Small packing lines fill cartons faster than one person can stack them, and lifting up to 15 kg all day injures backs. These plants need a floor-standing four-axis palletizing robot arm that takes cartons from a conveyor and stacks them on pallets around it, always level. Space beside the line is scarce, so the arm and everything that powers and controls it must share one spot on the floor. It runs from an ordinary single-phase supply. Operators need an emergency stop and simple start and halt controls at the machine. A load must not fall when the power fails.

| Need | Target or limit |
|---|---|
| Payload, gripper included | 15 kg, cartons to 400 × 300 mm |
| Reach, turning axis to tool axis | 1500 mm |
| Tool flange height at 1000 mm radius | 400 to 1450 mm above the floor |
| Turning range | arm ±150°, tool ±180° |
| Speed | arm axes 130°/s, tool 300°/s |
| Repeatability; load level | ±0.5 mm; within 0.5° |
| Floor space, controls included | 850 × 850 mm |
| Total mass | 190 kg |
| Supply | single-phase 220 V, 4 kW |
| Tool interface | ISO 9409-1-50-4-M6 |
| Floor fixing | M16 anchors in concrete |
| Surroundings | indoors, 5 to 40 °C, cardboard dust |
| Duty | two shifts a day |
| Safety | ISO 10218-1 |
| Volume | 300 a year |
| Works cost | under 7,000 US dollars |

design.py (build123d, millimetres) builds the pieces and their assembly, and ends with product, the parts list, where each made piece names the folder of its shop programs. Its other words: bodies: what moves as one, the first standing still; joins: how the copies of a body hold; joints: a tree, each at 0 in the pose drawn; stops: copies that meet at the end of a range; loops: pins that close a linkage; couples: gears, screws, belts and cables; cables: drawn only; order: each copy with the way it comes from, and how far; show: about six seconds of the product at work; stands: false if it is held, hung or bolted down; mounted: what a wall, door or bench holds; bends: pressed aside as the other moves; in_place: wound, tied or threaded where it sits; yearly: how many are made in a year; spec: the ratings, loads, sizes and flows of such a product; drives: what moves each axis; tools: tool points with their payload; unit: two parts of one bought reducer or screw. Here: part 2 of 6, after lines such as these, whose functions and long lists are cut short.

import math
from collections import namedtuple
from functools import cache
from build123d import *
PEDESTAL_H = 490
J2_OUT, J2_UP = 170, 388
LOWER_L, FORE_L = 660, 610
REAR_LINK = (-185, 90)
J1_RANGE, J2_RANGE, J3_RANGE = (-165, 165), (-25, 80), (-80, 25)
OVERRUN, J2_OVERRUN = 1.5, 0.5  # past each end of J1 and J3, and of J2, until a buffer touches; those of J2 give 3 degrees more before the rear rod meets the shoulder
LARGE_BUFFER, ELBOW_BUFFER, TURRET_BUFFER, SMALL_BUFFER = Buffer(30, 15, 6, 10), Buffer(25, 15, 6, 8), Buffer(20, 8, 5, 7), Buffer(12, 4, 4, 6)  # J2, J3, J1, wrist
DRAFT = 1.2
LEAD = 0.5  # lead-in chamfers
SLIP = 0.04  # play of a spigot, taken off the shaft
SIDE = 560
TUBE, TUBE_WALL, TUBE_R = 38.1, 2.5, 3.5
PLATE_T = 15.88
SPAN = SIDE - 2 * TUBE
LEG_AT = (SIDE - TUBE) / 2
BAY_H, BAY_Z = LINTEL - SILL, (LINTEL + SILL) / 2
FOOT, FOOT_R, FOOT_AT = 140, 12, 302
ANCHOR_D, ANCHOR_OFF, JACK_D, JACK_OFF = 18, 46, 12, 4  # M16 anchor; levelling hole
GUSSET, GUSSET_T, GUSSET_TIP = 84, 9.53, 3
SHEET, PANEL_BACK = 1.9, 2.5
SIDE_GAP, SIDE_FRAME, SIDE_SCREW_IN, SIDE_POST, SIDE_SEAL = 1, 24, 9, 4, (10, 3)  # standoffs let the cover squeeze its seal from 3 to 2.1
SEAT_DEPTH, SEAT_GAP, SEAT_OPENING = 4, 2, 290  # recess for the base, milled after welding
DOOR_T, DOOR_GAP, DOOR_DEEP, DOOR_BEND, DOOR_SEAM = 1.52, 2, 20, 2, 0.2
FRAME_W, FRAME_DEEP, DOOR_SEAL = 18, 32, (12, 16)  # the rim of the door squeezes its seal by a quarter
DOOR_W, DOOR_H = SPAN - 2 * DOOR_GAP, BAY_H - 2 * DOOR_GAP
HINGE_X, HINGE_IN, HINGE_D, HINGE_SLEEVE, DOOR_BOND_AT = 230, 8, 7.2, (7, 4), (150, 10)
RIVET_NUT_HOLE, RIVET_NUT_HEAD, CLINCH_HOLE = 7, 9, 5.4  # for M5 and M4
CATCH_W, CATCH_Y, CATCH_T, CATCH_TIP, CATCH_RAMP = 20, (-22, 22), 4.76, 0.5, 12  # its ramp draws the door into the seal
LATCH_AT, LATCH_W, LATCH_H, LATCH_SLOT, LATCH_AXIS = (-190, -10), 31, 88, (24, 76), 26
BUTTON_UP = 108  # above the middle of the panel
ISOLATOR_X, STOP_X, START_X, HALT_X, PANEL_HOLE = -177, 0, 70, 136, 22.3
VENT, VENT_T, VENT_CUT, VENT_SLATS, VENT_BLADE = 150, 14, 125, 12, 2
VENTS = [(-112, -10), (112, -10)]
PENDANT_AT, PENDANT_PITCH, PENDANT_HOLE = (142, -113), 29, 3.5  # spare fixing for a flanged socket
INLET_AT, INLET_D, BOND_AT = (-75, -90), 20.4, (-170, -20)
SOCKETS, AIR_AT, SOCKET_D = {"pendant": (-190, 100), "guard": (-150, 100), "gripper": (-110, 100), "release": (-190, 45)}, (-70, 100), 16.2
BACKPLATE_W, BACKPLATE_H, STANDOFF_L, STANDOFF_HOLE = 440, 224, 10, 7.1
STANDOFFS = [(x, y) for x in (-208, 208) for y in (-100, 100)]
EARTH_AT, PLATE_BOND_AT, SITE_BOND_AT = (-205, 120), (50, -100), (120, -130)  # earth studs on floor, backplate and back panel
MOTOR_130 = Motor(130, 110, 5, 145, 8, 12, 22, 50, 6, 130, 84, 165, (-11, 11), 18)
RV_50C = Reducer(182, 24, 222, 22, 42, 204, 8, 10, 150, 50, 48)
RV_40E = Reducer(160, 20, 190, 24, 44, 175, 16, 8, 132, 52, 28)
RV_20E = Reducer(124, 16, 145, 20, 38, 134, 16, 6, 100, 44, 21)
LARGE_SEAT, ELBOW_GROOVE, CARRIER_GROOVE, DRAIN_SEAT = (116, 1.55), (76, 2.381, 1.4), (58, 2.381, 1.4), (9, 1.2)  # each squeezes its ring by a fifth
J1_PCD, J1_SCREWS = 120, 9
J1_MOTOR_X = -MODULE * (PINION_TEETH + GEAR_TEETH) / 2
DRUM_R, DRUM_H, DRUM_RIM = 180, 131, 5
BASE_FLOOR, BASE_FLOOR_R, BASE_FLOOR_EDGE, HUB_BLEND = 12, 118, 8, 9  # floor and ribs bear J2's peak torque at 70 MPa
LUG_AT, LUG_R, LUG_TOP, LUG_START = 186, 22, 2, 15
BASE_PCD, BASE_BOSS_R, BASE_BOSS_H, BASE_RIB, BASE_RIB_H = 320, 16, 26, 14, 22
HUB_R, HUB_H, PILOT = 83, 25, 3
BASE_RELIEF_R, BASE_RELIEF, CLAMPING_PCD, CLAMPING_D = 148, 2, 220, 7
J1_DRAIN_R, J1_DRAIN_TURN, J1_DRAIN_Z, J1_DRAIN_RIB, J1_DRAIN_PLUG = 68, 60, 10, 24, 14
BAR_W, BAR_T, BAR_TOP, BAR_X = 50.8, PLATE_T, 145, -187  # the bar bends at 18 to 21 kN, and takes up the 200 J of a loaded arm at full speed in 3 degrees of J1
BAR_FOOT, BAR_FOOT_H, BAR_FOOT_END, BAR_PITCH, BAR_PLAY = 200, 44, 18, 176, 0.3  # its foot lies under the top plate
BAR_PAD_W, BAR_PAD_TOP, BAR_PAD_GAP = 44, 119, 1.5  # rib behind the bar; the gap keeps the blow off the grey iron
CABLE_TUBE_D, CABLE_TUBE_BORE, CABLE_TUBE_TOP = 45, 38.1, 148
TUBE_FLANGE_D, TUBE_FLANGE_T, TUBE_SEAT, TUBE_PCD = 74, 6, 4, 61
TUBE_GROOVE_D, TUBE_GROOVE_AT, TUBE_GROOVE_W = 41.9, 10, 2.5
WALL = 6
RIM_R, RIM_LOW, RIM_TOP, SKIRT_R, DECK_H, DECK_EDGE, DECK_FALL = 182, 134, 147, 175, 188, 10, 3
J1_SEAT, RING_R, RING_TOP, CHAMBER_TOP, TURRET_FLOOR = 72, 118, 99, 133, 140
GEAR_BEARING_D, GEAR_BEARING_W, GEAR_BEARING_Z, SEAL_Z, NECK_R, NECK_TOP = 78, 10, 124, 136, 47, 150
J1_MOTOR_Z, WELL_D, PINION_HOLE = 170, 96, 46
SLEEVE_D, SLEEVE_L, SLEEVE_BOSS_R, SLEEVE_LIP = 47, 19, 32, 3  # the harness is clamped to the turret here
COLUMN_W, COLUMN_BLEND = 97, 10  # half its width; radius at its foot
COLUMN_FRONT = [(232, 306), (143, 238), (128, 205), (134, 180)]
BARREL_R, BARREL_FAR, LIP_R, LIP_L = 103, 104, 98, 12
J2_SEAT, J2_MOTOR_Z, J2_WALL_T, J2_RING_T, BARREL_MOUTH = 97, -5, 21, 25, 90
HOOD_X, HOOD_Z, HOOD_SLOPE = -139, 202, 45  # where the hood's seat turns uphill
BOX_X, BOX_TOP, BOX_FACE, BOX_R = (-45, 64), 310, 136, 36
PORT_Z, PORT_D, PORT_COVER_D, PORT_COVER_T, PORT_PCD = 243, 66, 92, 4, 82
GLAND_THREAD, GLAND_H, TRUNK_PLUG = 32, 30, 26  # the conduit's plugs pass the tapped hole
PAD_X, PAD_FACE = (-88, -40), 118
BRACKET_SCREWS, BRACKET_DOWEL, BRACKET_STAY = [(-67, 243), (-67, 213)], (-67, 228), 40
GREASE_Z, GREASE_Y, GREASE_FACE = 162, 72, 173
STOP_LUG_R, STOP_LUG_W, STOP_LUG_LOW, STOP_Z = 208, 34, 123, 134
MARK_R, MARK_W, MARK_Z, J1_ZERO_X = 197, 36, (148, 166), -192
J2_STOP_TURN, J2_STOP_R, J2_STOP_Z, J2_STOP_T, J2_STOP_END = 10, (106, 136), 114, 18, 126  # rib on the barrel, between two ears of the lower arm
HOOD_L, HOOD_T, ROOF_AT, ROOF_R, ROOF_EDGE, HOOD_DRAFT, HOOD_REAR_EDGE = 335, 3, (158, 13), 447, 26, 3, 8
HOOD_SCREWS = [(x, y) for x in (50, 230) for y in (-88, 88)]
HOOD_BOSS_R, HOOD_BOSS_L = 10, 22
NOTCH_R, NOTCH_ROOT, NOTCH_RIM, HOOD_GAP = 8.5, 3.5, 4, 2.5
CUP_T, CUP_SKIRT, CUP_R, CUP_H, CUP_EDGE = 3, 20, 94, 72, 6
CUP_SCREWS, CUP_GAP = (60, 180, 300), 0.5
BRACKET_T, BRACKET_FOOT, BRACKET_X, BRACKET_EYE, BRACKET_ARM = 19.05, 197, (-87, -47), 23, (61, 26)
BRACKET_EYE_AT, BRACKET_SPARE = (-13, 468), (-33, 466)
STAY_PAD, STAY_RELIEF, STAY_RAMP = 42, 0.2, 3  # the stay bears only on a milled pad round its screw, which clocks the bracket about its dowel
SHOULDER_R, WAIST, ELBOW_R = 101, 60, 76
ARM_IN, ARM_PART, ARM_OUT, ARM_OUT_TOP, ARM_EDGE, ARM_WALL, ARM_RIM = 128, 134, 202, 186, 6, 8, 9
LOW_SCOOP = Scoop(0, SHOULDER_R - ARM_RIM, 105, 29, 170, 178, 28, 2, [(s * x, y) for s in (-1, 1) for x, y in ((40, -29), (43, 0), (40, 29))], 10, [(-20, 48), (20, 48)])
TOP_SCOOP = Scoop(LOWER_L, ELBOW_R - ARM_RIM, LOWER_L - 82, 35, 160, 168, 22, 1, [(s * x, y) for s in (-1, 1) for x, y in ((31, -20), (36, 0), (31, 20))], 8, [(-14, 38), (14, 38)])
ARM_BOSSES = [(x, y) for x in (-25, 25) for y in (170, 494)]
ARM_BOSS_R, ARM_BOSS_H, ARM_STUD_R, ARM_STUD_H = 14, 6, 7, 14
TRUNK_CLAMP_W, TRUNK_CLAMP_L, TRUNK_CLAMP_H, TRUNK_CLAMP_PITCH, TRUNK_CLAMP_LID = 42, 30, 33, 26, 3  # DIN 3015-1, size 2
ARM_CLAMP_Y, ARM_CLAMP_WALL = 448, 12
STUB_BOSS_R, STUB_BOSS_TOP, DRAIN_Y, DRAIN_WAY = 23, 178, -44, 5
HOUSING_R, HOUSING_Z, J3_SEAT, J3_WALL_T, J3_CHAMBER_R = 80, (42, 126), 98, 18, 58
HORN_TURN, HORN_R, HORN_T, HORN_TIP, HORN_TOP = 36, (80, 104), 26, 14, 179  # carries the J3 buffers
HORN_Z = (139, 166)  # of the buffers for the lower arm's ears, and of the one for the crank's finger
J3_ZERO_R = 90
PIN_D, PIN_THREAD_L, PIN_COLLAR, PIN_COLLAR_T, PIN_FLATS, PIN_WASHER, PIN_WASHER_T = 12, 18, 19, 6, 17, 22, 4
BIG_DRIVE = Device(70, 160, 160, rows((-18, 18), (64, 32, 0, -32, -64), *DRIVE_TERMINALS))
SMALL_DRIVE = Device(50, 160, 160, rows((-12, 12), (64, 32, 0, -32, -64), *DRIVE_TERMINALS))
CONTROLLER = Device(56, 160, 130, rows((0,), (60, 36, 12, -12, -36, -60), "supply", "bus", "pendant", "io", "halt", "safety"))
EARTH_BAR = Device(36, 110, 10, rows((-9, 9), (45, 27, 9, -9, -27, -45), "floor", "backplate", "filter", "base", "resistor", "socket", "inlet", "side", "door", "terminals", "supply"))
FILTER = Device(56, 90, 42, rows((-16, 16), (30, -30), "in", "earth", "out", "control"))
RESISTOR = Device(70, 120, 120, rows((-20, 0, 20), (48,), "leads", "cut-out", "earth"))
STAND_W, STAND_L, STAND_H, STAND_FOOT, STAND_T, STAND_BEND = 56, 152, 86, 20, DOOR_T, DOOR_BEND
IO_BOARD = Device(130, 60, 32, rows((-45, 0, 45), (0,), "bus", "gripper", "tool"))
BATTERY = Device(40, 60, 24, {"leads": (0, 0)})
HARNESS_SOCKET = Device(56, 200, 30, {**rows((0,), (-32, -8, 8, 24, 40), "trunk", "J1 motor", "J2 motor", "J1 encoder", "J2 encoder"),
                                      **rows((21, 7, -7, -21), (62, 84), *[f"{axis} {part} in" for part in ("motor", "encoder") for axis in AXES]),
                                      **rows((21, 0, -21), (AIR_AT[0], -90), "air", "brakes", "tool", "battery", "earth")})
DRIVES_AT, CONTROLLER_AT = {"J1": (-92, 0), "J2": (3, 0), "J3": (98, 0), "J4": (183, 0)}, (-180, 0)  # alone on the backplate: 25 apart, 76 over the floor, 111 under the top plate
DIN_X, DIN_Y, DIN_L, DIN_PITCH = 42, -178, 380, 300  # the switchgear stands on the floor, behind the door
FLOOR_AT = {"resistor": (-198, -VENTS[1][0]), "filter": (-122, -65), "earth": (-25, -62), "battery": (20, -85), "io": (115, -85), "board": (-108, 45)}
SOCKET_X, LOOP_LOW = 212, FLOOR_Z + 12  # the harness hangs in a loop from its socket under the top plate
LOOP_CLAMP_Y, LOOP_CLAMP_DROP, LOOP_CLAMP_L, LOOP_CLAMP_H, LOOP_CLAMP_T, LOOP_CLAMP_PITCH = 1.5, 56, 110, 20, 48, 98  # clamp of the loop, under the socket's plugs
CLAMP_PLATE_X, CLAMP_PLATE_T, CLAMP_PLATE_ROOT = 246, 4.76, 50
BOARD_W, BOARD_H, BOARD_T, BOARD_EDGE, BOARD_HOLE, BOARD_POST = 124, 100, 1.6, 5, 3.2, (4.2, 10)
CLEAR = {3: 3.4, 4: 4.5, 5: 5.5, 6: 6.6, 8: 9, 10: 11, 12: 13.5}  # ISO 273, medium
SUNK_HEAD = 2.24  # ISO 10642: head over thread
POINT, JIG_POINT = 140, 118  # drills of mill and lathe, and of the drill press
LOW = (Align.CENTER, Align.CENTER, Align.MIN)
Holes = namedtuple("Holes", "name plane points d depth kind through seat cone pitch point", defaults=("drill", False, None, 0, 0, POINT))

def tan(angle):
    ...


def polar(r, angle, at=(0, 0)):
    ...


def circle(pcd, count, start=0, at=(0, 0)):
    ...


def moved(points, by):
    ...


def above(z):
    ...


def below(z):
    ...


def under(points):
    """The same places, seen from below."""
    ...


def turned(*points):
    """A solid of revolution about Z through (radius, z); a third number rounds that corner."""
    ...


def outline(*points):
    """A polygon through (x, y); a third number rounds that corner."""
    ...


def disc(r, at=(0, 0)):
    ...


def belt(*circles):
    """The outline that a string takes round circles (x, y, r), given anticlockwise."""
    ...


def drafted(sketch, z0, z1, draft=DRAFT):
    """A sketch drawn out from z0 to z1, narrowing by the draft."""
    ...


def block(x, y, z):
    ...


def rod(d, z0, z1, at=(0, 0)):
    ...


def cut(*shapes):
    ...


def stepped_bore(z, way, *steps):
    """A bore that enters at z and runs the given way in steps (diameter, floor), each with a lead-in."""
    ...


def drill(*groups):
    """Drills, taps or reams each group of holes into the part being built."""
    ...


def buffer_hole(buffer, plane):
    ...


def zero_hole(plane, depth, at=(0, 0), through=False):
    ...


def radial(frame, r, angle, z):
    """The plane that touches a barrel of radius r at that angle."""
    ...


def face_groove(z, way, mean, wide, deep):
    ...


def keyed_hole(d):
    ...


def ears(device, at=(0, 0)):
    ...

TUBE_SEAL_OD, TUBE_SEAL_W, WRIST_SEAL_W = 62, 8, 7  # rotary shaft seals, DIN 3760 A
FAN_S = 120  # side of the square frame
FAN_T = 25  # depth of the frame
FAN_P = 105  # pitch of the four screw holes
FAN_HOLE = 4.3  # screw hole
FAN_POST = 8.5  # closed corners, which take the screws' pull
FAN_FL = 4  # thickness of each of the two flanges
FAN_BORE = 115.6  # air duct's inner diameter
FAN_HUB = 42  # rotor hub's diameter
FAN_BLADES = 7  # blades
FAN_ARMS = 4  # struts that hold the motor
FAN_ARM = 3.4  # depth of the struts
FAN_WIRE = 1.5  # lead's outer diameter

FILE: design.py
def make_fan_frame():
    with BuildPart() as frame:
        with BuildSketch(Plane.XY, Plane.XY.offset(FAN_T - FAN_FL)):
            RectangleRounded(FAN_S, FAN_S, (FAN_S - FAN_P) * 0.42)
        extrude(amount=FAN_FL)
        with Locations((0, 0, FAN_T / 2)):
            Cylinder(FAN_S / 2 - 0.2, FAN_T)
            Cylinder(FAN_BORE / 2, FAN_T, mode=Mode.SUBTRACT)
        with Locations((0, 0, FAN_ARM / 2)):
            Cylinder(FAN_HUB / 2, FAN_ARM)  # motor's base, with the circuit board inside
        reach = (FAN_BORE + 1 - FAN_HUB) / 2 + 1
        for k in range(FAN_ARMS):
            with Locations(Location((0, 0, 0), (0, 0, 360 / FAN_ARMS * k - 90)) * Location((FAN_HUB / 2 - 1 + reach / 2, 0, FAN_ARM / 2))):
                Box(reach, 2 * FAN_WIRE + 1.4, FAN_ARM)
        with Locations(*[(x, y, FAN_T / 2) for x in (-FAN_P / 2, FAN_P / 2) for y in (-FAN_P / 2, FAN_P / 2)]):
            Cylinder(FAN_POST / 2, FAN_T)
            Cylinder(FAN_HOLE / 2, FAN_T, mode=Mode.SUBTRACT)
        with Locations((0, -FAN_HUB / 2 + 1 - FAN_S / 2, FAN_WIRE / 2)):
            Box(2 * FAN_WIRE + 0.1, FAN_S, FAN_WIRE + 0.1, mode=Mode.SUBTRACT)  # the leads' channel, out through the flange
    return frame.part


def make_fan_rotor():
    low, high = FAN_ARM + 0.4, FAN_T - 0.5
    tall, tip = high - low - 0.8, FAN_BORE / 2 - 0.012 * FAN_S - 0.1
    with BuildPart() as blade:
        for r, lean in ((FAN_HUB / 2 - 0.6, 48), (tip + 2, 28)):
            c, s = math.cos(math.radians(lean)), math.sin(math.radians(lean))
            half = tall / s / 2 * 0.94
            with BuildSketch(Plane((r, 0, (low + high) / 2), (0, c, s), (1, 0, 0))):
                with BuildLine():
                    ThreePointArc((-half, 0), (0, half * 0.14 + 0.5 + FAN_S / 150), (half, 0))
                    ThreePointArc((half, 0), (0, half * 0.14), (-half, 0))
                make_face()
        loft()
        with Locations((0, 0, (low + high) / 2)):
            Cylinder(tip, high - low, mode=Mode.INTERSECT)
    with BuildPart() as rotor:
        with Locations((0, 0, (low + high) / 2)):
            Cylinder(FAN_HUB / 2, high - low)
        fillet(rotor.edges().group_by(Axis.Z)[-1], FAN_HUB * 0.04)
        for k in range(FAN_BLADES):
            add(blade.part.rotate(Axis.Z, 360 / FAN_BLADES * k))
    return rotor.part


# ---------------------------------------------------------------- pedestal
BASE_BOLTS = circle(BASE_PCD, 6, LUG_START)
BASE_DOWELS = circle(BASE_PCD, 2, LUG_START + 90)
BASE_LUGS = circle(2 * LUG_AT, 6, LUG_START)
BAR_AT = BAR_X - BAR_T / 2
BAR_BOLTS = [(BAR_AT, s * BAR_PITCH / 2) for s in (-1, 1)]
BAR_RECESS = outline(*[(x, s * (BAR_PAD_W / 2 + 10), 10) for x, s in ((BAR_AT, -1), (-SEAT_OPENING / 2, -1), (-SEAT_OPENING / 2, 1), (BAR_AT, 1))])
CORNERS = [(-1, -1), (1, -1), (1, 1), (-1, 1)]
TOP_PLATE_HOLES = [
    Holes("base screws", above(-SEAT_DEPTH), BASE_BOLTS, CLEAR[12], PLATE_T - SEAT_DEPTH, through=True),
    Holes("base dowels", above(-SEAT_DEPTH), BASE_DOWELS, 10, PLATE_T - SEAT_DEPTH, "ream", True),
    Holes("stop bar screws", below(-PLATE_T), BAR_BOLTS, 8, 9, "tap"),
    Holes("harness socket screws", below(-PLATE_T), ears(HARNESS_SOCKET, (SOCKET_X, 0)), 4, 8, "tap"),
    Holes("lifting eyes", above(0), [(x * LEG_AT, y * LEG_AT) for x, y in CORNERS], 10, PLATE_T, "tap", True)]
RAIL_HOLES = Holes("rivet nut of the door's pivot", Plane((0, TUBE / 2, SPAN / 2), (1, 0, 0), (0, 1, 0)), [(HINGE_IN - TUBE / 2, s * HINGE_X) for s in (-1, 1)], RIVET_NUT_HOLE, TUBE_WALL, through=True, cone=RIVET_NUT_HEAD)
DOOR_HOLES = [Holes("pivot", Plane((HINGE_X, s * DOOR_H / 2, HINGE_IN), (1, 0, 0), (0, s, 0)), [(0, 0)], HINGE_D, DOOR_T, through=True) for s in (-1, 1)]
DOOR_HOLES.append(Holes("earth stud", Plane((DOOR_BOND_AT[0], DOOR_H / 2, DOOR_BOND_AT[1]), (1, 0, 0), (0, 1, 0)), [(0, 0)], 4, DOOR_T, through=True))
WALL_DEVICES = [(BIG_DRIVE, DRIVES_AT["J1"]), (BIG_DRIVE, DRIVES_AT["J2"]), (BIG_DRIVE, DRIVES_AT["J3"]), (SMALL_DRIVE, DRIVES_AT["J4"]), (CONTROLLER, CONTROLLER_AT)]
STAND_FEET = [(0, s * (STAND_L + STAND_FOOT + 2) / 2) for s in (-1, 1)]
STAND_HOLES = Holes("clinch nuts", above(STAND_H), ears(RESISTOR), CLINCH_HOLE, STAND_T, through=True)
STAND_SCREWS = moved(STAND_FEET, FLOOR_AT["resistor"])
FLOOR_CASES = {"filter": FILTER, "earth": EARTH_BAR, "battery": BATTERY, "io": IO_BOARD}
FLOOR_EARS = [p for name, device in FLOOR_CASES.items() for p in ears(device, FLOOR_AT[name])]
BOARD_SCREWS = [(x * (BOARD_W / 2 - BOARD_EDGE), y * (BOARD_H / 2 - BOARD_EDGE)) for x, y in CORNERS]
DIN_SCREWS = [(DIN_X + s * DIN_PITCH / 2, DIN_Y) for s in (-1, 1)]
BACKPLATE_HOLES = [
    Holes("clinch nuts", above(SHEET), [p for device, at in WALL_DEVICES for p in ears(device, at)], CLINCH_HOLE, SHEET, through=True),
    Holes("earth stud", above(SHEET), [PLATE_BOND_AT], 4, SHEET, through=True)]
FLOOR_HOLES = [
    Holes("clinch nuts", above(SHEET), STAND_SCREWS + FLOOR_EARS + DIN_SCREWS, CLINCH_HOLE, SHEET, through=True),
    Holes("standoffs of the relay board", above(SHEET), moved(BOARD_SCREWS, FLOOR_AT["board"]), BOARD_POST[0], SHEET, through=True),
    Holes("earth stud", above(SHEET), [EARTH_AT], 4, SHEET, through=True)]


def square_tube(length):
    with BuildPart() as tube:
        with BuildSketch():
            RectangleRounded(TUBE, TUBE, TUBE_R)
            RectangleRounded(TUBE - 2 * TUBE_WALL, TUBE - 2 * TUBE_WALL, TUBE_R - TUBE_WALL, mode=Mode.SUBTRACT)
        extrude(amount=length)
    return tube.part


def make_leg():
    return square_tube(PEDESTAL_H - 2 * PLATE_T)


def make_rail():
    return square_tube(SPAN)


def make_drilled_rail():
    with BuildPart() as rail:
        add(square_tube(SPAN))
        drill(RAIL_HOLES)
    return rail.part


def top_plate_blank():
    with BuildSketch() as blank:
        RectangleRounded(SIDE, SIDE, TUBE_R)
        Circle(SEAT_OPENING / 2, mode=Mode.SUBTRACT)
        with Locations((BAR_AT, 0)):  # the stop bar comes up through this slot
            Rectangle(BAR_T + 2 * BAR_PLAY, BAR_W + 2 * BAR_PLAY, mode=Mode.SUBTRACT)
    return blank.sketch


def make_top_plate():
    with BuildPart() as plate:
        extrude(top_plate_blank(), -PLATE_T)
        with BuildSketch():  # the base lies sunk in this recess
            Circle(DRUM_R + SEAT_GAP)
            with Locations(*BASE_LUGS):
                Circle(LUG_R + SEAT_GAP)
            add(BAR_RECESS)
        extrude(amount=-SEAT_DEPTH, mode=Mode.SUBTRACT)
        drill(*TOP_PLATE_HOLES)
    return plate.part


def make_foot_plate():
    with BuildPart() as plate:
        with BuildSketch():
            RectangleRounded(FOOT, FOOT, FOOT_R)
            with Locations((ANCHOR_OFF, ANCHOR_OFF)):
                Circle(ANCHOR_D / 2, mode=Mode.SUBTRACT)
        extrude(amount=PLATE_T)
        drill(FOOT_HOLES)
    return plate.part


FOOT_HOLES = Holes("levelling screw", above(PLATE_T), [(JACK_OFF, JACK_OFF)], JACK_D, PLATE_T, "tap", True)


def make_gusset():
    with BuildPart() as gusset:
        extrude(outline((0, 0), (GUSSET, 0), (GUSSET, GUSSET_TIP), (GUSSET_TIP, GUSSET), (0, GUSSET)), GUSSET_T)
    return gusset.part


def panel(holes, keyed=(), windows=(), gap=0):
    with BuildPart() as sheet:
        with BuildSketch():
            Rectangle(SPAN - 2 * gap, BAY_H - 2 * gap)
            for d, places in holes:
                with Locations(*places):
                    Circle(d / 2, mode=Mode.SUBTRACT)
            for d, places in keyed:
                with Locations(*places):
                    add(keyed_hole(d), mode=Mode.SUBTRACT)
            for at in windows:
                with Locations(at):
                    RectangleRounded(VENT_CUT, VENT_CUT, 1, mode=Mode.SUBTRACT)
        extrude(amount=SHEET)
    return sheet.part


def border(inset, wide, thick):
    """A closed strip that runs round inside a bay of the pedestal."""
    with BuildPart() as strip:
        with BuildSketch():
            Rectangle(SPAN - 2 * inset, BAY_H - 2 * inset)
            RectangleRounded(SPAN - 2 * (inset + wide), BAY_H - 2 * (inset + wide), 3, mode=Mode.SUBTRACT)
        extrude(amount=thick)
    return strip.part


PENDANT_HOLES = moved([(x * PENDANT_PITCH / 2, y * PENDANT_PITCH / 2) for x, y in CORNERS], PENDANT_AT)


def make_control_panel():
    return panel([(PENDANT_HOLE, PENDANT_HOLES)], [(PANEL_HOLE, [(x, BUTTON_UP) for x in (ISOLATOR_X, STOP_X, START_X, HALT_X)])], VENTS)


def make_back_panel():
    return panel([(STANDOFF_HOLE, STANDOFFS), (4, [SITE_BOND_AT])])


SIDE_SCREWS = [(x * (SPAN / 2 - SIDE_SCREW_IN), y * (BAY_H / 2 - SIDE_SCREW_IN)) for x in (-1, -1 / 3, 1 / 3, 1) for y in (-1, 0, 1) if y or abs(x) == 1]
SIDE_FRAME_HOLES = Holes("standoffs", above(SHEET), SIDE_SCREWS, STANDOFF_HOLE, SHEET, through=True)
CLAMP_PLATE_HOLES = Holes("screws of the clamp", above(CLAMP_PLATE_T), [(s * LOOP_CLAMP_PITCH / 2, 0) for s in (-1, 1)], 4, CLAMP_PLATE_T, "tap", True)


def make_side_cover():
    return panel([(INLET_D, [INLET_AT]), (SOCKET_D, [*SOCKETS.values(), AIR_AT]), (CLEAR[4], SIDE_SCREWS), (4, [BOND_AT])], gap=SIDE_GAP)


def make_side_frame():
    with BuildPart() as frame:
        add(border(0, SIDE_FRAME, SHEET))
        drill(SIDE_FRAME_HOLES)
    return frame.part


def make_door_frame():
    return border(0, FRAME_W, SHEET)


DOOR_SEAL_Z, HINGE_SEAL_L = FRAME_DEEP - DOOR_SEAL[1], BAY_H - 2 * DOOR_SEAL[0]


def make_door_seal():
    """Runs round three sides of the frame."""
    with BuildPart() as seal:
        add(border(0, *DOOR_SEAL))
        cut(block((0, SPAN), (-HINGE_SEAL_L / 2, HINGE_SEAL_L / 2), (0, DOOR_SEAL[1])))
    return seal.part


def make_hinge_seal():
    """Closes the fourth side on the leg, where the door's flange comes flat against it."""
    with BuildPart() as seal:
        Box(SIDE_SEAL[1], HINGE_SEAL_L, SIDE_SEAL[0], align=(Align.MAX, Align.CENTER, Align.MIN))
    return seal.part


def make_floor():
    with BuildPart() as floor:
        Box(SPAN, SPAN, SHEET, align=LOW)
        drill(*FLOOR_HOLES)
    return floor.part


def make_backplate():
    with BuildPart() as plate:
        with BuildSketch():
            RectangleRounded(BACKPLATE_W, BACKPLATE_H, 4)
            with Locations(*STANDOFFS):
                Circle(CLEAR[5] / 2, mode=Mode.SUBTRACT)
        extrude(amount=SHEET)
        drill(*BACKPLATE_HOLES)
    return plate.part

def make_resistor_stand():
    """A hat that lifts the braking resistor off the floor and into the exhaust air."""
    leg, outer = STAND_L / 2, STAND_BEND + STAND_T
    half = [(leg, STAND_H, outer), (leg, STAND_T, STAND_BEND), (leg + STAND_FOOT, STAND_T), (leg + STAND_FOOT, 0), (leg - STAND_T, 0, outer), (leg - STAND_T, STAND_H - STAND_T, STAND_BEND)]
    with BuildPart() as stand:
        extrude(Plane.YZ * outline(*half, *[(-y, *rest) for y, *rest in half[::-1]]), STAND_W / 2, both=True)
        cut(*[rod(CLEAR[4], 0, STAND_T, at) for at in STAND_FEET])
        drill(STAND_HOLES)
    return stand.part


def make_clamp_plate():
    """Hangs under the rail beside the harness socket, and carries the clamp that takes the loop's weight and twist."""
    with BuildPart() as plate:
        extrude(outline((-LOOP_CLAMP_L / 2, -LOOP_CLAMP_H / 2, 5), (LOOP_CLAMP_L / 2, -LOOP_CLAMP_H / 2, 5), (LOOP_CLAMP_L / 2, LOOP_CLAMP_H / 2), (CLAMP_PLATE_ROOT / 2, LOOP_CLAMP_DROP),
                        (-CLAMP_PLATE_ROOT / 2, LOOP_CLAMP_DROP), (-LOOP_CLAMP_L / 2, LOOP_CLAMP_H / 2)), CLAMP_PLATE_T)
        drill(CLAMP_PLATE_HOLES)
    return plate.part


def make_door():
    """A pan with its face on z = 0 and four flanges folded up; its corners are welded shut and dressed."""
    bend = DOOR_BEND + DOOR_T
    with BuildPart() as door:
        Box(DOOR_W - 2 * bend, DOOR_H - 2 * bend, DOOR_T, align=LOW)
        for turn, reach, length in ((0, DOOR_W, DOOR_H), (90, DOOR_H, DOOR_W), (180, DOOR_W, DOOR_H), (270, DOOR_H, DOOR_W)):
            edge = reach / 2
            with BuildSketch(Plane.XZ.rotated((0, 0, turn))):
                with BuildLine():
                    Line((edge, bend), (edge - DOOR_T, bend))
                    RadiusArc((edge - DOOR_T, bend), (edge - bend, DOOR_T), DOOR_BEND)
                    Line((edge - bend, DOOR_T), (edge - bend, 0))
                    RadiusArc((edge - bend, 0), (edge, bend), -bend)
                make_face()
            extrude(amount=length / 2 - bend, both=True)
            half = length / 2 - DOOR_T - DOOR_SEAM
            add(Rot(0, 0, turn) * block((edge - DOOR_T, edge), (-half, half), (bend, DOOR_DEEP)))
        with BuildSketch():
            with Locations((LATCH_AT[0], -LATCH_AT[1])):
                RectangleRounded(*LATCH_SLOT, 6)
        extrude(amount=DOOR_T, mode=Mode.SUBTRACT)
        drill(*DOOR_HOLES)
    return door.part


def catch_outline():
    return outline((0, CATCH_Y[0]), (CATCH_W, CATCH_Y[0], 2), (CATCH_W, CATCH_Y[1], 5), (0, CATCH_Y[1]))


def make_door_catch():
    with BuildPart() as catch:
        extrude(catch_outline(), CATCH_T)
        split(bisect_by=Plane(Pos(0, CATCH_Y[0], CATCH_TIP) * Rot(CATCH_RAMP, 0, 0)), keep=Keep.BOTTOM)
    return catch.part


# ---------------------------------------------------------------- base
J1_OUT_Z = J1_SEAT - RV_50C.out
J1_BOLTS = circle(J1_PCD, J1_SCREWS)
TUBE_BOLTS = circle(TUBE_PCD, 4, 45)
BASE_HOLES = [
    Holes("pedestal screws", below(-SEAT_DEPTH), under(BASE_BOLTS), 12, 21, "tap"),
    Holes("dowels", below(-SEAT_DEPTH), under(BASE_DOWELS), 10, 14, "ream"),
    Holes("carrier screws", below(-SEAT_DEPTH), under(J1_BOLTS), CLEAR[10], J1_OUT_Z + SEAT_DEPTH, through=True, seat=(18, 11)),
    Holes("cable tube screws", below(TUBE_SEAT), TUBE_BOLTS, 5, 9, "tap"),
    Holes("earth screw", below(BASE_RELIEF - SEAT_DEPTH), under([polar(CLAMPING_PCD / 2, LUG_START + 180)]), 4, 10, "tap")]
J1_DRAIN, J1_DRAIN_MOUTH = polar(J1_DRAIN_R, J1_DRAIN_TURN), radial(Location(), DRUM_R, J1_DRAIN_TURN, J1_DRAIN_Z)
J1_DRAIN_HOLES = [  # worn grease leaves under the reducer, through the carrier and a rib
    Holes("grease way under the carrier", above(J1_OUT_Z), [J1_DRAIN], DRAIN_WAY, J1_OUT_Z - J1_DRAIN_Z, seat=DRAIN_SEAT),
    Holes("grease way in the rib", J1_DRAIN_MOUTH, [(0, 0)], J1_DRAIN_PLUG - 1.5, DRUM_R - J1_DRAIN_R + DRAIN_WAY / 2, point=JIG_POINT),
    Holes("drain plug", J1_DRAIN_MOUTH, [(0, 0)], J1_DRAIN_PLUG, 12, "tap", pitch=1.5)]
CLAMPING_HOLES = Holes("for the screws that hold it on the mill", below(BASE_RELIEF - SEAT_DEPTH), circle(CLAMPING_PCD, 6, -LUG_START - 30), CLAMPING_D, BASE_FLOOR, through=True)
BAR_HOLES = [  # the bar lies flat, with Y up the pedestal from its top
    Holes("screws", Plane((0, -PLATE_T - BAR_FOOT_END, BAR_T / 2), (1, 0, 0), (0, -1, 0)), [(y, 0) for _, y in BAR_BOLTS], CLEAR[8], BAR_FOOT_END, through=True),
    zero_hole(Plane((0, BAR_TOP, BAR_X - J1_ZERO_X), (1, 0, 0), (0, 1, 0)), 10)]
CABLE_TUBE_HOLES = Holes("screws", below(-TUBE_FLANGE_T), TUBE_BOLTS, CLEAR[5], TUBE_FLANGE_T, through=True)


@cache
def base_casting():
    sole = BASE_RELIEF - SEAT_DEPTH
    top_r = DRUM_R - (DRUM_H + SEAT_DEPTH) * tan(DRAFT)
    inner_r = top_r - DRUM_RIM - (DRUM_H - sole - BASE_FLOOR_EDGE) * tan(DRAFT)
    with BuildPart() as base:
        add(turned((0, sole), (BASE_RELIEF_R - 1, sole), (BASE_RELIEF_R, -SEAT_DEPTH), (DRUM_R, -SEAT_DEPTH), (top_r, DRUM_H), (top_r - DRUM_RIM, DRUM_H), (inner_r, sole + BASE_FLOOR_EDGE, 5),
                   (BASE_FLOOR_R, sole + BASE_FLOOR), (HUB_R + 1, sole + BASE_FLOOR, HUB_BLEND), (HUB_R, HUB_H), (0, HUB_H)))
        add([drafted(disc(LUG_R, at), -SEAT_DEPTH, LUG_TOP, 3) for at in BASE_LUGS])
        inner, outer = BASE_PCD / 2 - BASE_BOSS_R, top_r - DRUM_RIM + 2
        boss = drafted(outline((inner, -BASE_BOSS_R, 12), (outer, -BASE_BOSS_R), (outer, BASE_BOSS_R), (inner, BASE_BOSS_R, 12)), 0, BASE_BOSS_H, 3)
        add([Rot(0, 0, math.degrees(math.atan2(y, x))) * boss for x, y in BASE_BOLTS + BASE_DOWELS])
        for turn, wide, end in [*[(LUG_START + 60 * k, BASE_RIB, BASE_PCD / 2) for k in range(6)], (J1_DRAIN_TURN, J1_DRAIN_RIB, outer)]:
            add(Rot(0, 0, turn) * drafted(outline((HUB_R - 5, -wide / 2), (end, -wide / 2), (end, wide / 2), (HUB_R - 5, wide / 2)), 0, BASE_RIB_H, 3))
        face = BAR_X + BAR_PAD_GAP
        pad = drafted(outline((face, -BAR_PAD_W / 2, 4), (face + 20, -BAR_PAD_W / 2), (face + 20, BAR_PAD_W / 2), (face, BAR_PAD_W / 2, 4)), -SEAT_DEPTH, BAR_PAD_TOP)
        add(pad - rod(2 * top_r - DRUM_RIM, -SEAT_DEPTH - 1, DRUM_H + 1))
    return base.part


def make_base():
    with BuildPart() as base:
        add(base_casting())
        cut(stepped_bore(HUB_H, -1, (RV_50C.carrier, J1_OUT_Z)))  # pilot of the reducer's carrier
        cut(stepped_bore(BASE_RELIEF - SEAT_DEPTH, 1, (TUBE_FLANGE_D + 1, TUBE_SEAT), (CABLE_TUBE_D, HUB_H)))
        cut(face_groove(J1_OUT_Z, -1, *CARRIER_GROOVE))
        drill(CLAMPING_HOLES, *BASE_HOLES, *J1_DRAIN_HOLES)
    return base.part


def bar_outline():
    """An upturned T."""
    half = [(BAR_W / 2, BAR_TOP), (BAR_W / 2, -PLATE_T), (BAR_FOOT / 2, -PLATE_T), (BAR_FOOT / 2, -PLATE_T - BAR_FOOT_END),
            (BAR_PITCH / 2 - 12, -PLATE_T - BAR_FOOT_END, 3), (BAR_PITCH / 2 - 20, -PLATE_T - BAR_FOOT_H + 14), (BAR_W / 2, -PLATE_T - BAR_FOOT_H)]
    return outline(*half, *[(-x, *rest) for x, *rest in half[::-1]])


def make_stop_bar():
    with BuildPart() as bar:
        extrude(bar_outline(), BAR_T)
        drill(*BAR_HOLES)
    return bar.part


CABLE_TUBE_L, CABLE_TUBE_R, CABLE_WAY_R = CABLE_TUBE_TOP - TUBE_SEAT, (CABLE_TUBE_D - SLIP) / 2, CABLE_TUBE_BORE / 2
TUBE_GROOVE = (TUBE_GROOVE_AT, TUBE_GROOVE_AT + TUBE_GROOVE_W)  # its O-ring seals in the base's bore
CABLE_TUBE = [(CABLE_WAY_R + 1, -TUBE_FLANGE_T), (TUBE_FLANGE_D / 2, -TUBE_FLANGE_T), (TUBE_FLANGE_D / 2, 0), (CABLE_TUBE_R, 0),
              (CABLE_TUBE_R, TUBE_GROOVE[0]), (TUBE_GROOVE_D / 2, TUBE_GROOVE[0]), (TUBE_GROOVE_D / 2, TUBE_GROOVE[1]), (CABLE_TUBE_R, TUBE_GROOVE[1]),
              (CABLE_TUBE_R, CABLE_TUBE_L - 2), (CABLE_TUBE_R - 1, CABLE_TUBE_L), (CABLE_WAY_R + 1, CABLE_TUBE_L), (CABLE_WAY_R, CABLE_TUBE_L - 1), (CABLE_WAY_R, 1 - TUBE_FLANGE_T)]


def make_cable_tube():
    with BuildPart() as tube:
        add(turned(*CABLE_TUBE))
        drill(CABLE_TUBE_HOLES)
    return tube.part


# ---------------------------------------------------------------- turret
SIDEWAYS = Rot(90, 0, 0)  # X forward, Y up, Z toward the door's side
ON_J2 = Pos(J2_OUT, 0, J2_UP) * SIDEWAYS
HOOD_SEAT = Plane((HOOD_X, 0, HOOD_Z), (1, 0, tan(HOOD_SLOPE)), (-tan(HOOD_SLOPE), 0, 1))
J2_AT = (J2_OUT, J2_UP)
PORT_BOLTS = circle(PORT_PCD, 4)


def near_side(z):
    return Plane.XZ.offset(z)


def far_side(z):
    return Plane((0, -z, 0), (1, 0, 0), (0, 1, 0))


J1_BUFFERS = [Plane(Rot(0, 0, -end - s * OVERRUN) * Plane((BAR_AT, s * (BAR_W / 2 + TURRET_BUFFER.height), STOP_Z), (1, 0, 0), (0, -s, 0)).location) for s, end in zip((-1, 1), J1_RANGE)]  # each lands square on the bar
TURRET_HOLES = {
    "J1 case": Holes("J1 reducer screws", below(J1_SEAT), circle(RV_50C.pcd, RV_50C.count, 22.5), 10, 16, "tap"),
    "grease drop": Holes("grease way", below(CHAMBER_TOP), [(0, GREASE_Y)], 8, GREASE_Z - CHAMBER_TOP),
    "J1 motor": Holes("J1 motor screws", above(J1_MOTOR_Z), circle(MOTOR_130.pcd, 4, 45, (J1_MOTOR_X, 0)), 8, 16, "tap"),
    "J2 case": Holes("J2 reducer screws", near_side(J2_SEAT), circle(RV_40E.pcd, RV_40E.count, 11.25, J2_AT), 8, 14, "tap"),
    "port": Holes("cable cover screws", near_side(BOX_FACE), moved(PORT_BOLTS, (0, PORT_Z)), 3, 8, "tap"),
    "bracket": Holes("bracket screws", near_side(PAD_FACE), BRACKET_SCREWS, 10, 14, "tap"),
    "dowel": Holes("bracket dowel", near_side(PAD_FACE), [BRACKET_DOWEL], 8, 12, "ream"),
    "grease way": Holes("grease way", near_side(GREASE_FACE), [(0, GREASE_Z)], 10.5, GREASE_FACE - GREASE_Y, seat=(20, 0)),
    "grease plug": Holes("grease plug", near_side(GREASE_FACE), [(0, GREASE_Z)], 12, 15, "tap", pitch=1.5),
    "J2 motor": Holes("J2 motor screws", far_side(J2_MOTOR_Z), under(circle(MOTOR_130.pcd, 4, 45, J2_AT)), 8, 11, "tap"),
    "stay": Holes("bracket stay screw", above(BOX_TOP), [(BRACKET_STAY, -PAD_FACE - BRACKET_T / 2)], 8, 16, "tap"),
    "hood": Holes("hood screws", HOOD_SEAT, HOOD_SCREWS, 5, 12, "tap"),
    **{f"buffer {k}": buffer_hole(TURRET_BUFFER, face) for k, face in enumerate(J1_BUFFERS)},
    "J1 zero": zero_hole(above(MARK_Z[1]), MARK_Z[1] - MARK_Z[0], (J1_ZERO_X, 0), True),
    "J2 zero": zero_hole(radial(ON_J2, J2_STOP_R[1], J2_STOP_TURN, J2_STOP_Z), J2_STOP_R[1] - J2_STOP_R[0], through=True),
    "J2 plug": Holes("J2 grease plug", radial(ON_J2, BARREL_R + 1, -15, 44), [(0, 0)], 10, 9, "tap", True, pitch=1),
    **{f"cup {a}": Holes("motor cup screw", radial(ON_J2, LIP_R, a, -BARREL_FAR - LIP_L / 2), [(0, 0)], 4, LIP_R - BARREL_MOUTH, "tap", True) for a in CUP_SCREWS}}


def over_hood_seat():
    """All that lies above the hood's seat."""
    with BuildPart() as part:
        extrude(Plane.XZ * outline((-300, HOOD_Z), (HOOD_X, HOOD_Z), (HOOD_X + 400, HOOD_Z + 400 * tan(HOOD_SLOPE)), (-300, HOOD_Z + 400 * tan(HOOD_SLOPE))), 200, both=True)
    return part.part


def barrel(r, near, far):
    top = r + near * tan(DRAFT)
    return ON_J2 * turned((0, -far), (top - far * tan(DRAFT), -far), (top, 0), (r, near), (0, near))


def column(inset):
    """The column between deck and barrel, carried up through the hood's seat."""
    with BuildSketch() as side:
        add(outline((-220, DECK_H - 28), (COLUMN_FRONT[-1][0], DECK_H - 28), COLUMN_FRONT[-1], (*COLUMN_FRONT[2], 30), (*COLUMN_FRONT[1], 60), COLUMN_FRONT[0], (J2_OUT, J2_UP + 60), (-220, J2_UP + 60)))
        if inset:
            offset(amount=-inset)
    with BuildPart() as part:
        add([SIDEWAYS * drafted(side.sketch, 0, s * (COLUMN_W - inset)) for s in (-1, 1)])
        add(rod(2 * (SKIRT_R - inset), 0, 600) + block((0, 300), (-120, 120), (0, 600)), mode=Mode.INTERSECT)
    return part.part


def lug(side, width):
    with BuildPart() as part:
        add([SIDEWAYS * drafted(side, 0, s * width / 2, 2) for s in (-1, 1)])
    return part.part


def stop_lug():
    """Hangs in front of the rim, and carries the buffers that meet the stop bar past each end of J1."""
    root, top = SKIRT_R - 4, MARK_Z[1]
    with BuildPart() as part:
        add(lug(outline((root, RIM_LOW + 0.5), (RIM_R + 2, RIM_LOW + 0.5, 1.5), (RIM_R + 2, STOP_LUG_LOW, 2), (STOP_LUG_R, STOP_LUG_LOW, 2), (STOP_LUG_R, top, 2), (root, top)), STOP_LUG_W))
        cut(*[face.location * block((-15, 15), (-40, 40), (0, 20)) for face in J1_BUFFERS])
    return part.part


def stop_rib():
    """Runs along the barrel and reaches over the lower arm's skirt."""
    grow = J2_STOP_Z * tan(DRAFT)
    half, (inner, outer) = J2_STOP_T / 2 + grow, J2_STOP_R
    side = outline((BARREL_R - 5, -half), (outer + grow, -half), (outer + grow, half), (BARREL_R - 5, half))
    with BuildPart() as part:
        add([drafted(side, 0, J2_STOP_END), drafted(side, 0, -6, 30)])
        cut(turned((0, J2_SEAT), (inner - 0.5, J2_SEAT), (inner + 0.5, J2_STOP_END), (0, J2_STOP_END)))
    return ON_J2 * Rot(0, 0, J2_STOP_TURN) * part.part


def column_blend(side):
    """The hollow between the deck and one wall of the column."""
    wall, deck = COLUMN_W - 0.3, DECK_H + 2
    section = outline((wall - 4, DECK_H - 4), (wall + COLUMN_BLEND + 12, DECK_H - 4), (wall + COLUMN_BLEND + 2, deck), (wall, deck + 1, COLUMN_BLEND), (wall - 0.5, deck + COLUMN_BLEND + 3), (wall - 4, deck + COLUMN_BLEND + 3))
    with BuildPart() as part:
        extrude(Plane.YZ * section, SKIRT_R, both=True)
        add(rod(2 * (SKIRT_R - 2 * DECK_EDGE), 0, DECK_H + 30), mode=Mode.INTERSECT)
    return Rot(0, 0, 90 - 90 * side) * part.part


@cache
def turret_outside():
    fall = tan(DECK_FALL)
    with BuildPart() as turret:
        add(column(0))
        add(SIDEWAYS * drafted(outline((BOX_X[0] - 1, DECK_H - 8), (BOX_X[1], DECK_H - 8), (BOX_X[1], BOX_TOP + 3, 4), (BOX_X[0] - 1, BOX_TOP + 3, BOX_R)), COLUMN_W - 2, BOX_FACE, 1.5))
        add(SIDEWAYS * drafted(outline((PAD_X[0], DECK_H - 8), (PAD_X[1], DECK_H - 8), (PAD_X[1], BOX_TOP - 20), (PAD_X[0], BOX_TOP - 20)), COLUMN_W - 2, PAD_FACE, 1.5))
        add([column_blend(s) for s in (-1, 1)])
        cut(over_hood_seat())
        add(turned((0, J1_SEAT), (RING_R, J1_SEAT), (RING_R, RIM_LOW - (RIM_R - RING_R) * fall, 4), (RIM_R, RIM_LOW), (RIM_R, RIM_TOP - 1), (SKIRT_R, RIM_TOP),
                   (SKIRT_R, DECK_H, DECK_EDGE), (0, DECK_H + SKIRT_R * fall)))
        add(barrel(BARREL_R, J2_SEAT, BARREL_FAR))
        add(ON_J2 * rod(2 * LIP_R, -BARREL_FAR - LIP_L, -BARREL_FAR))  # the motor cup sits on this lip
        add([stop_lug(), stop_rib()])
        add(lug(outline((4 - SKIRT_R, MARK_Z[0]), (-MARK_R, MARK_Z[0], 2), (-MARK_R, MARK_Z[1], 2), (4 - SKIRT_R, MARK_Z[1])), MARK_W))  # is pinned to the stop bar at zero
    return turret.part


def motor_square(motor, grow=0):
    with BuildSketch() as square:
        Rectangle(motor.frame + 2 * grow, motor.frame + 2 * grow)
        Circle(motor.pcd / 2 + motor.screw + 2 + grow, mode=Mode.INTERSECT)
    return square.sketch


@cache
def turret_room():
    """The dry room in skirt, column and barrel, which holds the motors and the harness."""
    fall = tan(DECK_FALL)
    with BuildPart() as room:
        add(column(WALL))
        add(turned((0, TURRET_FLOOR), (SKIRT_R - WALL, TURRET_FLOOR, 4), (SKIRT_R - WALL, DECK_H - WALL, 5), (0, DECK_H - WALL + SKIRT_R * fall)))
        add(SIDEWAYS * rod(PORT_D, COLUMN_W - 20, BOX_FACE, (0, PORT_Z)))
        add(SIDEWAYS * drafted(outline((BOX_X[0] + 7, DECK_H + 8, 8), (BOX_X[1] - 10, DECK_H + 8, 8), (BOX_X[1] - 10, BOX_TOP - 24, 8), (BOX_X[0] + 7, BOX_TOP - 24, 28)), COLUMN_W - 20, BOX_FACE - 13))
        cut(barrel(BARREL_R, J2_SEAT, BARREL_FAR))
        cut(turned((0, TURRET_FLOOR - 1), (NECK_R, TURRET_FLOOR - 1), (NECK_R, NECK_TOP, 3), (SLEEVE_BOSS_R, NECK_TOP, 3), (SLEEVE_BOSS_R, J1_MOTOR_Z), (0, J1_MOTOR_Z)))
        with BuildPart(mode=Mode.SUBTRACT):  # J1 motor pad
            with BuildSketch(above(TURRET_FLOOR - 1)):
                with Locations((J1_MOTOR_X, 0)):
                    add(motor_square(MOTOR_130))
                    Circle(WELL_D / 2, mode=Mode.SUBTRACT)
            extrude(amount=J1_MOTOR_Z - TURRET_FLOOR + 1)
        cut(block((-11, 11), (-SKIRT_R, 10 - GREASE_Y), (TURRET_FLOOR - 1, GREASE_Z + 12)), block((-11, 11), (-SKIRT_R, -COLUMN_W), (GREASE_Z, DECK_H + 4)))  # rib round the grease way
        for x, y in HOOD_SCREWS:
            cut(HOOD_SEAT.location * Pos(x, y) * turned((0, 0), (HOOD_BOSS_R, 0), (HOOD_BOSS_R, -HOOD_BOSS_L, 6), (0, -HOOD_BOSS_L)))
        add(ON_J2 * turned((0, J2_MOTOR_Z), (MOTOR_130.pcd / 2 + 11, J2_MOTOR_Z), (MOTOR_130.pcd / 2 + 13, J2_MOTOR_Z + 6), (BARREL_R - WALL + 1, J2_MOTOR_Z + 6, 4), (BARREL_R - WALL, 10 - BARREL_FAR, 4),
                           (BARREL_MOUTH, 4 - BARREL_FAR), (BARREL_MOUTH, -BARREL_FAR - LIP_L), (0, -BARREL_FAR - LIP_L)))
        with BuildSketch(Plane.YZ.offset(J2_OUT - BARREL_R - 16)):  # cable window from the column into the barrel
            with Locations((44, J2_UP - 8)):
                RectangleRounded(68, 62, 12)
        extrude(amount=44)
    return room.part


@cache
def turret_chambers():
    """The grease rooms of J1 and J2."""
    j1_r, j2_r, wall = RV_50C.spigot / 2 - 3, RV_40E.spigot / 2 - 3, J2_MOTOR_Z + J2_WALL_T
    with BuildPart() as rooms:
        add(turned((0, J1_SEAT), (j1_r, J1_SEAT), (j1_r, RING_TOP), (RING_R - WALL, RING_TOP, 2), (RING_R - WALL, CHAMBER_TOP - 3, 2), (RING_R - 20, CHAMBER_TOP), (NECK_R, CHAMBER_TOP, 3), (NECK_R, GEAR_BEARING_Z), (0, GEAR_BEARING_Z)))
        add(rod(PINION_HOLE, RING_TOP + 2, TURRET_FLOOR + 1, (J1_MOTOR_X, 0)))
        add(ON_J2 * turned((0, J2_SEAT), (j2_r, J2_SEAT), (j2_r, J2_SEAT - J2_RING_T), (BARREL_R - WALL - 1, J2_SEAT - J2_RING_T - 4, 4), (BARREL_R - WALL - 1, wall, 5), (0, wall)))
    return rooms.part


def motor_pilot(z, way, deep):
    """The pilot of a large motor, with the seat of its O-ring."""
    floor = z + way * LARGE_SEAT[1]
    return rod(LARGE_SEAT[0], z - way * 0.01, floor) + stepped_bore(floor, way, (MOTOR_130.spigot, z + way * deep))


def make_turret():
    with BuildPart() as turret:
        add(turret_outside())
        cut(turret_room())
        cut(turret_chambers())
        cut(stepped_bore(J1_SEAT, 1, (RV_50C.spigot, RING_TOP + 0.5)))
        cut(stepped_bore(GEAR_BEARING_Z, 1, (GEAR_BEARING_D, SEAL_Z), (TUBE_SEAL_OD, SEAL_Z + TUBE_SEAL_W)), rod(SLEEVE_D, SEAL_Z, J1_MOTOR_Z + 3))
        cut(Pos(J1_MOTOR_X, 0) * motor_pilot(J1_MOTOR_Z, -1, MOTOR_130.spigot_h + 1))
        cut(ON_J2 * stepped_bore(J2_SEAT, -1, (RV_40E.spigot, J2_SEAT - J2_RING_T - 2)))
        cut(ON_J2 * motor_pilot(J2_MOTOR_Z, 1, J2_WALL_T + 1))
        cut(block((BOX_X[0] - 9, BOX_X[1] + 2), (-BOX_FACE - 1, -PAD_FACE + 1), (BOX_TOP, BOX_TOP + 5)))  # seat of the bracket's stay
        drill(*TURRET_HOLES.values())
    return turret.part


# ---------------------------------------------------------------- hood, motor cup, cable cover, rod bracket
HOOD_HOLES = Holes("screws", above(HOOD_T), HOOD_SCREWS, CLEAR[5], HOOD_T, through=True)
TO_HOOD = HOOD_SEAT.location.inverse()
CUP_HOLES = [Holes("screw", radial(Location(), LIP_R + 0.47 + CUP_T, -a, LIP_L / 2), [(0, 0)], CLEAR[4], CUP_T, through=True) for a in CUP_SCREWS]
PORT_COVER_HOLES = [
    Holes("screws", above(PORT_COVER_T), PORT_BOLTS, CLEAR[3], PORT_COVER_T, through=True, cone=3 * SUNK_HEAD),
    Holes("gland", above(PORT_COVER_T), [(0, 0)], GLAND_THREAD, 2 * PORT_COVER_T, "tap", True, pitch=1.5)]
ROD_FOOT = (J2_OUT + REAR_LINK[0], J2_UP + REAR_LINK[1])
BRACKET_HOLES = [
    Holes("screws", above(BRACKET_T), BRACKET_SCREWS, CLEAR[10], BRACKET_T, through=True),
    Holes("dowel", below(0), under([BRACKET_DOWEL]), 8, 11, "ream"),
    Holes("rod pin", above(BRACKET_T), [ROD_FOOT], PIN_D, BRACKET_T, "tap", True),
    Holes("stay screw", Plane((BRACKET_STAY, BOX_TOP + BRACKET_ARM[1], BRACKET_T / 2), (1, 0, 0), (0, 1, 0)), [(0, 0)], CLEAR[8], BRACKET_ARM[1], through=True, seat=(14, 9)),
    Holes("cable clamp", Plane((BRACKET_X[0] - 9, BOX_TOP + 10, BRACKET_T / 2), (0, 1, 0), (-1, 0, 0)), [(0, 0)], 8, 14, "tap"),
    Holes("spare fixing", above(BRACKET_T), [BRACKET_SPARE], 5, 10, "tap")]


def hood_form(inset):
    """The hood's outside, or with an inset its inside, on the hood's seat and running on below it."""
    roof, half, lean = ROOF_R - inset, COLUMN_W + 2 - inset, tan(HOOD_DRAFT)
    section = outline((roof - 170, -half - (45 - inset) * lean), (roof, inset * lean + 125 * lean - half, ROOF_EDGE - inset), (roof, half - inset * lean - 125 * lean, ROOF_EDGE - inset), (roof - 170, half + (45 - inset) * lean))
    with BuildPart() as form:
        revolve(Pos(ROOF_AT[0], 0, ROOF_AT[1]) * Rot(0, -85, 0) * section, Axis((ROOF_AT[0], 0, ROOF_AT[1]), (0, -1, 0)), 90)
        add(rod(2 * (SKIRT_R - inset), 0, 600), mode=Mode.INTERSECT)
        rear = form.faces().filter_by(lambda f: f.geom_type == GeomType.CYLINDER and f.center().X < -100 and abs(f.normal_at().Z) < 0.01)
        fillet([e for f in rear for e in f.edges() if e.center().Z > HOOD_Z - 30 and e.bounding_box().size.X > 1], HOOD_REAR_EDGE - inset)
    with BuildPart() as placed:
        add(TO_HOOD * form.part)
        split(bisect_by=above(-15), keep=Keep.TOP)
        skin = placed.part.shell()
        for x, y in HOOD_SCREWS:  # notches for the screws
            r, s = NOTCH_R + inset, math.copysign(1, y)
            with BuildPart(mode=Mode.PRIVATE) as notch:
                loft([above(z) * belt((x, y, r + grow), (x, y + s * 40, r + grow + 12)) for z, grow in ((HOOD_T - inset, 0), (130, 7))], ruled=True)
                fillet(notch.faces().sort_by(Axis.Z)[0].edges(), NOTCH_ROOT + inset)
            cut(notch.part)
            fillet([e for e in placed.edges() if max(skin.distance_to(e @ 0.5), notch.part.distance_to(e @ 0.5)) < 0.01], NOTCH_RIM - inset)
    return placed.part

def make_hood():
    with BuildPart() as hood:
        add(hood_form(0))
        cut(hood_form(HOOD_T))
        add(TO_HOOD * over_hood_seat(), mode=Mode.INTERSECT)
        cut(TO_HOOD * ON_J2 * rod(2 * (BARREL_R + HOOD_GAP + 1), -150, 150), block((HOOD_L, 500), (-150, 150), (-20, 100)))
        drill(HOOD_HOLES)
    return hood.part


def cup_form(inset, foot=0):
    skirt, body = LIP_R + 0.3 + CUP_T - inset, CUP_R - inset
    return turned((0, -foot), (skirt + (foot + LIP_L) * tan(1), -foot), (skirt - (CUP_SKIRT - LIP_L - inset) * tan(1), CUP_SKIRT - inset, CUP_T + 1 - inset), (body + 1.4, CUP_SKIRT - inset, 1 + inset), (body - 1.4, CUP_H - inset, CUP_EDGE - inset), (0, CUP_H - inset))


def make_motor_cup():
    with BuildPart() as cup:
        add(cup_form(0))
        cut(cup_form(CUP_T))
        split(bisect_by=above(CUP_GAP), keep=Keep.TOP)
        drill(*CUP_HOLES)
    return cup.part


def cap_profile(d, thick, spigot, deep):
    """A round cover with its seat on z = 0 and a spigot below."""
    return [(0, -deep), (spigot / 2 - LEAD, -deep), (spigot / 2, LEAD - deep), (spigot / 2, 0), (d / 2, 0), (d / 2, thick - LEAD), (d / 2 - LEAD, thick), (0, thick)]


PORT_COVER = cap_profile(PORT_COVER_D, PORT_COVER_T, PORT_D - 2, PORT_COVER_T)


def make_cable_cover():
    with BuildPart() as cover:
        add(turned(*PORT_COVER))
        drill(*PORT_COVER_HOLES)
    return cover.part


def stay_underside():
    """From the leg to the tip."""
    heel = BRACKET_ARM[0] - STAY_PAD
    return [(BRACKET_X[1], BOX_TOP + STAY_RELIEF), (heel - STAY_RAMP, BOX_TOP + STAY_RELIEF), (heel, BOX_TOP), (BRACKET_ARM[0], BOX_TOP)]


def bracket_outline():
    back, front = BRACKET_X
    knee, top = BOX_TOP + BRACKET_ARM[1], polar(BRACKET_EYE, 105, BRACKET_EYE_AT)
    with BuildSketch() as sketch:
        with BuildLine():
            Polyline((back - 9, BOX_TOP + 20), (back - 9, BOX_TOP), (back, PORT_Z), (back, BRACKET_FOOT), (front, BRACKET_FOOT), *stay_underside(), (BRACKET_ARM[0], knee), (front, knee), (front, knee + 20))
            inner = polar(BRACKET_EYE, -60, BRACKET_EYE_AT)
            RadiusArc((front, knee + 20), inner, 135)
            RadiusArc(inner, top, -BRACKET_EYE)
            RadiusArc(top, (back - 9, BOX_TOP + 20), -150)
        make_face()
        fillet(sketch.vertices().sort_by_distance((BRACKET_ARM[0], knee, 0))[0], 6)
    return sketch.sketch


def make_rod_bracket():
    with BuildPart() as bracket:
        extrude(bracket_outline(), BRACKET_T, (0, 0, 1))
        drill(*BRACKET_HOLES)
    return bracket.part


# ---------------------------------------------------------------- lower arm
J2_OUT_Z, J3_OUT_Z = J2_SEAT + RV_40E.out, J3_SEAT + RV_20E.out
ARM_SLOPE = math.degrees(math.atan2(ARM_OUT - ARM_OUT_TOP, LOWER_L))
ARM_FACE = Plane(Pos(0, 0, ARM_OUT) * Rot(-ARM_SLOPE, 0, 0))


def arm_face(y):
    return ARM_OUT - y * tan(ARM_SLOPE)


ARM_HOLES = {
    "J2": Holes("J2 carrier screws", above(LOW_SCOOP.pad), LOW_SCOOP.screws, CLEAR[10], LOW_SCOOP.pad - J2_OUT_Z, through=True, seat=(21, 12.5)),
    "J3": Holes("J3 carrier screws", above(TOP_SCOOP.pad), moved(TOP_SCOOP.screws, (0, LOWER_L)), CLEAR[8], TOP_SCOOP.pad - J3_OUT_Z, through=True, seat=(17, 10)),
    "J2 drain": Holes("J2 drain", above(LOW_SCOOP.floor), [(0, DRAIN_Y)], 10, 11, "tap", pitch=1),
    "J3 drain": Holes("J3 drain", above(TOP_SCOOP.floor), [(0, LOWER_L + DRAIN_Y)], 10, 11, "tap", pitch=1),
    **{f"boss {y}": Holes("hose clamps", above(round(arm_face(y) + ARM_STUD_H)), [p for p in ARM_BOSSES if p[1] == y], 5, 10, "tap") for y in sorted({y for _, y in ARM_BOSSES})}}

ARM_SEAT_HOLES = [  # in the faces that lie on the carriers
    holes for scoop, z in ((LOW_SCOOP, J2_OUT_Z), (TOP_SCOOP, J3_OUT_Z)) for holes in (
        Holes("dowel", below(z), under(moved(scoop.dowels[:1], (0, scoop.at))), scoop.dowel, scoop.dowel + 2, "ream"),
        Holes("grease way to the drain", below(z), under([(0, scoop.at + DRAIN_Y)]), DRAIN_WAY, scoop.floor - z - 12, seat=DRAIN_SEAT))]
J3_ZERO_HOLE = zero_hole(below(ARM_IN), ARM_WALL, (0, J3_ZERO_R - LOWER_L), True)  # reached through the upper scoop
TRUNK_CLAMP_BOLTS = [(s * TRUNK_CLAMP_PITCH / 2, 0) for s in (-1, 1)]
ARM_CLAMP_HOLES = Holes("clamp of the harness", below(ARM_IN), under(moved(TRUNK_CLAMP_BOLTS, (0, ARM_CLAMP_Y))), 6, ARM_CLAMP_WALL, "tap", True)
J2_EARS = [(s, Rot(0, 0, J2_STOP_TURN + end + s * J2_OVERRUN)) for s, end in zip((-1, 1), J2_RANGE)]  # each lies beside the turret's rib at its end of J2
EAR_FACE = J2_STOP_T / 2 + LARGE_BUFFER.height
J3_EARS = [(s, Pos(0, LOWER_L) * Rot(0, 0, HORN_TURN - end + s * OVERRUN)) for s, end in zip((1, -1), J3_RANGE)]  # each lies beside the forearm's horn at its end of J3
ARM_JIG_HOLES = [
    *[buffer_hole(LARGE_BUFFER, Plane(turn * Plane((sum(J2_STOP_R) / 2, s * EAR_FACE, J2_STOP_Z), (1, 0, 0), (0, -s, -tan(DRAFT))).location)) for s, turn in J2_EARS],
    zero_hole(radial(Location(), SHOULDER_R, J2_STOP_TURN, J2_STOP_Z), SHOULDER_R - RV_40E.flange / 2 - 1, through=True)]


def horn_face(z):
    """Half the thickness of the forearm's horn at that height."""
    return HORN_T / 2 - (z - HORN_Z[0]) * tan(DRAFT)


def arm_outline(inset=0):
    """Two hubs, joined by hollow flanks that touch both and the waist."""
    a, b = SHOULDER_R - WAIST, ELBOW_R - WAIST
    flank = 1000
    for _ in range(60):
        flank *= (LOWER_L / (math.sqrt(a * (2 * flank + 2 * WAIST + a)) + math.sqrt(b * (2 * flank + 2 * WAIST + b)))) ** 2
    at = math.sqrt(a * (2 * flank + 2 * WAIST + a))
    low = polar(SHOULDER_R - inset, math.degrees(math.atan2(at, flank + WAIST)))
    high = polar(ELBOW_R - inset, math.degrees(math.atan2(at - LOWER_L, flank + WAIST)), (0, LOWER_L))
    with BuildSketch() as sketch:
        with BuildLine():
            ThreePointArc((-low[0], low[1]), (0, inset - SHOULDER_R), low)
            ThreePointArc(low, (WAIST - inset, at), high)
            ThreePointArc(high, (0, LOWER_L + ELBOW_R - inset), (-high[0], high[1]))
            ThreePointArc((-high[0], high[1]), (inset - WAIST, at), (-low[0], low[1]))
        make_face()
    return sketch.sketch


def scoop_outline(scoop, inset=0):
    return belt((0, scoop.at, scoop.r - inset), (0, scoop.nose_at, scoop.nose_r - inset))
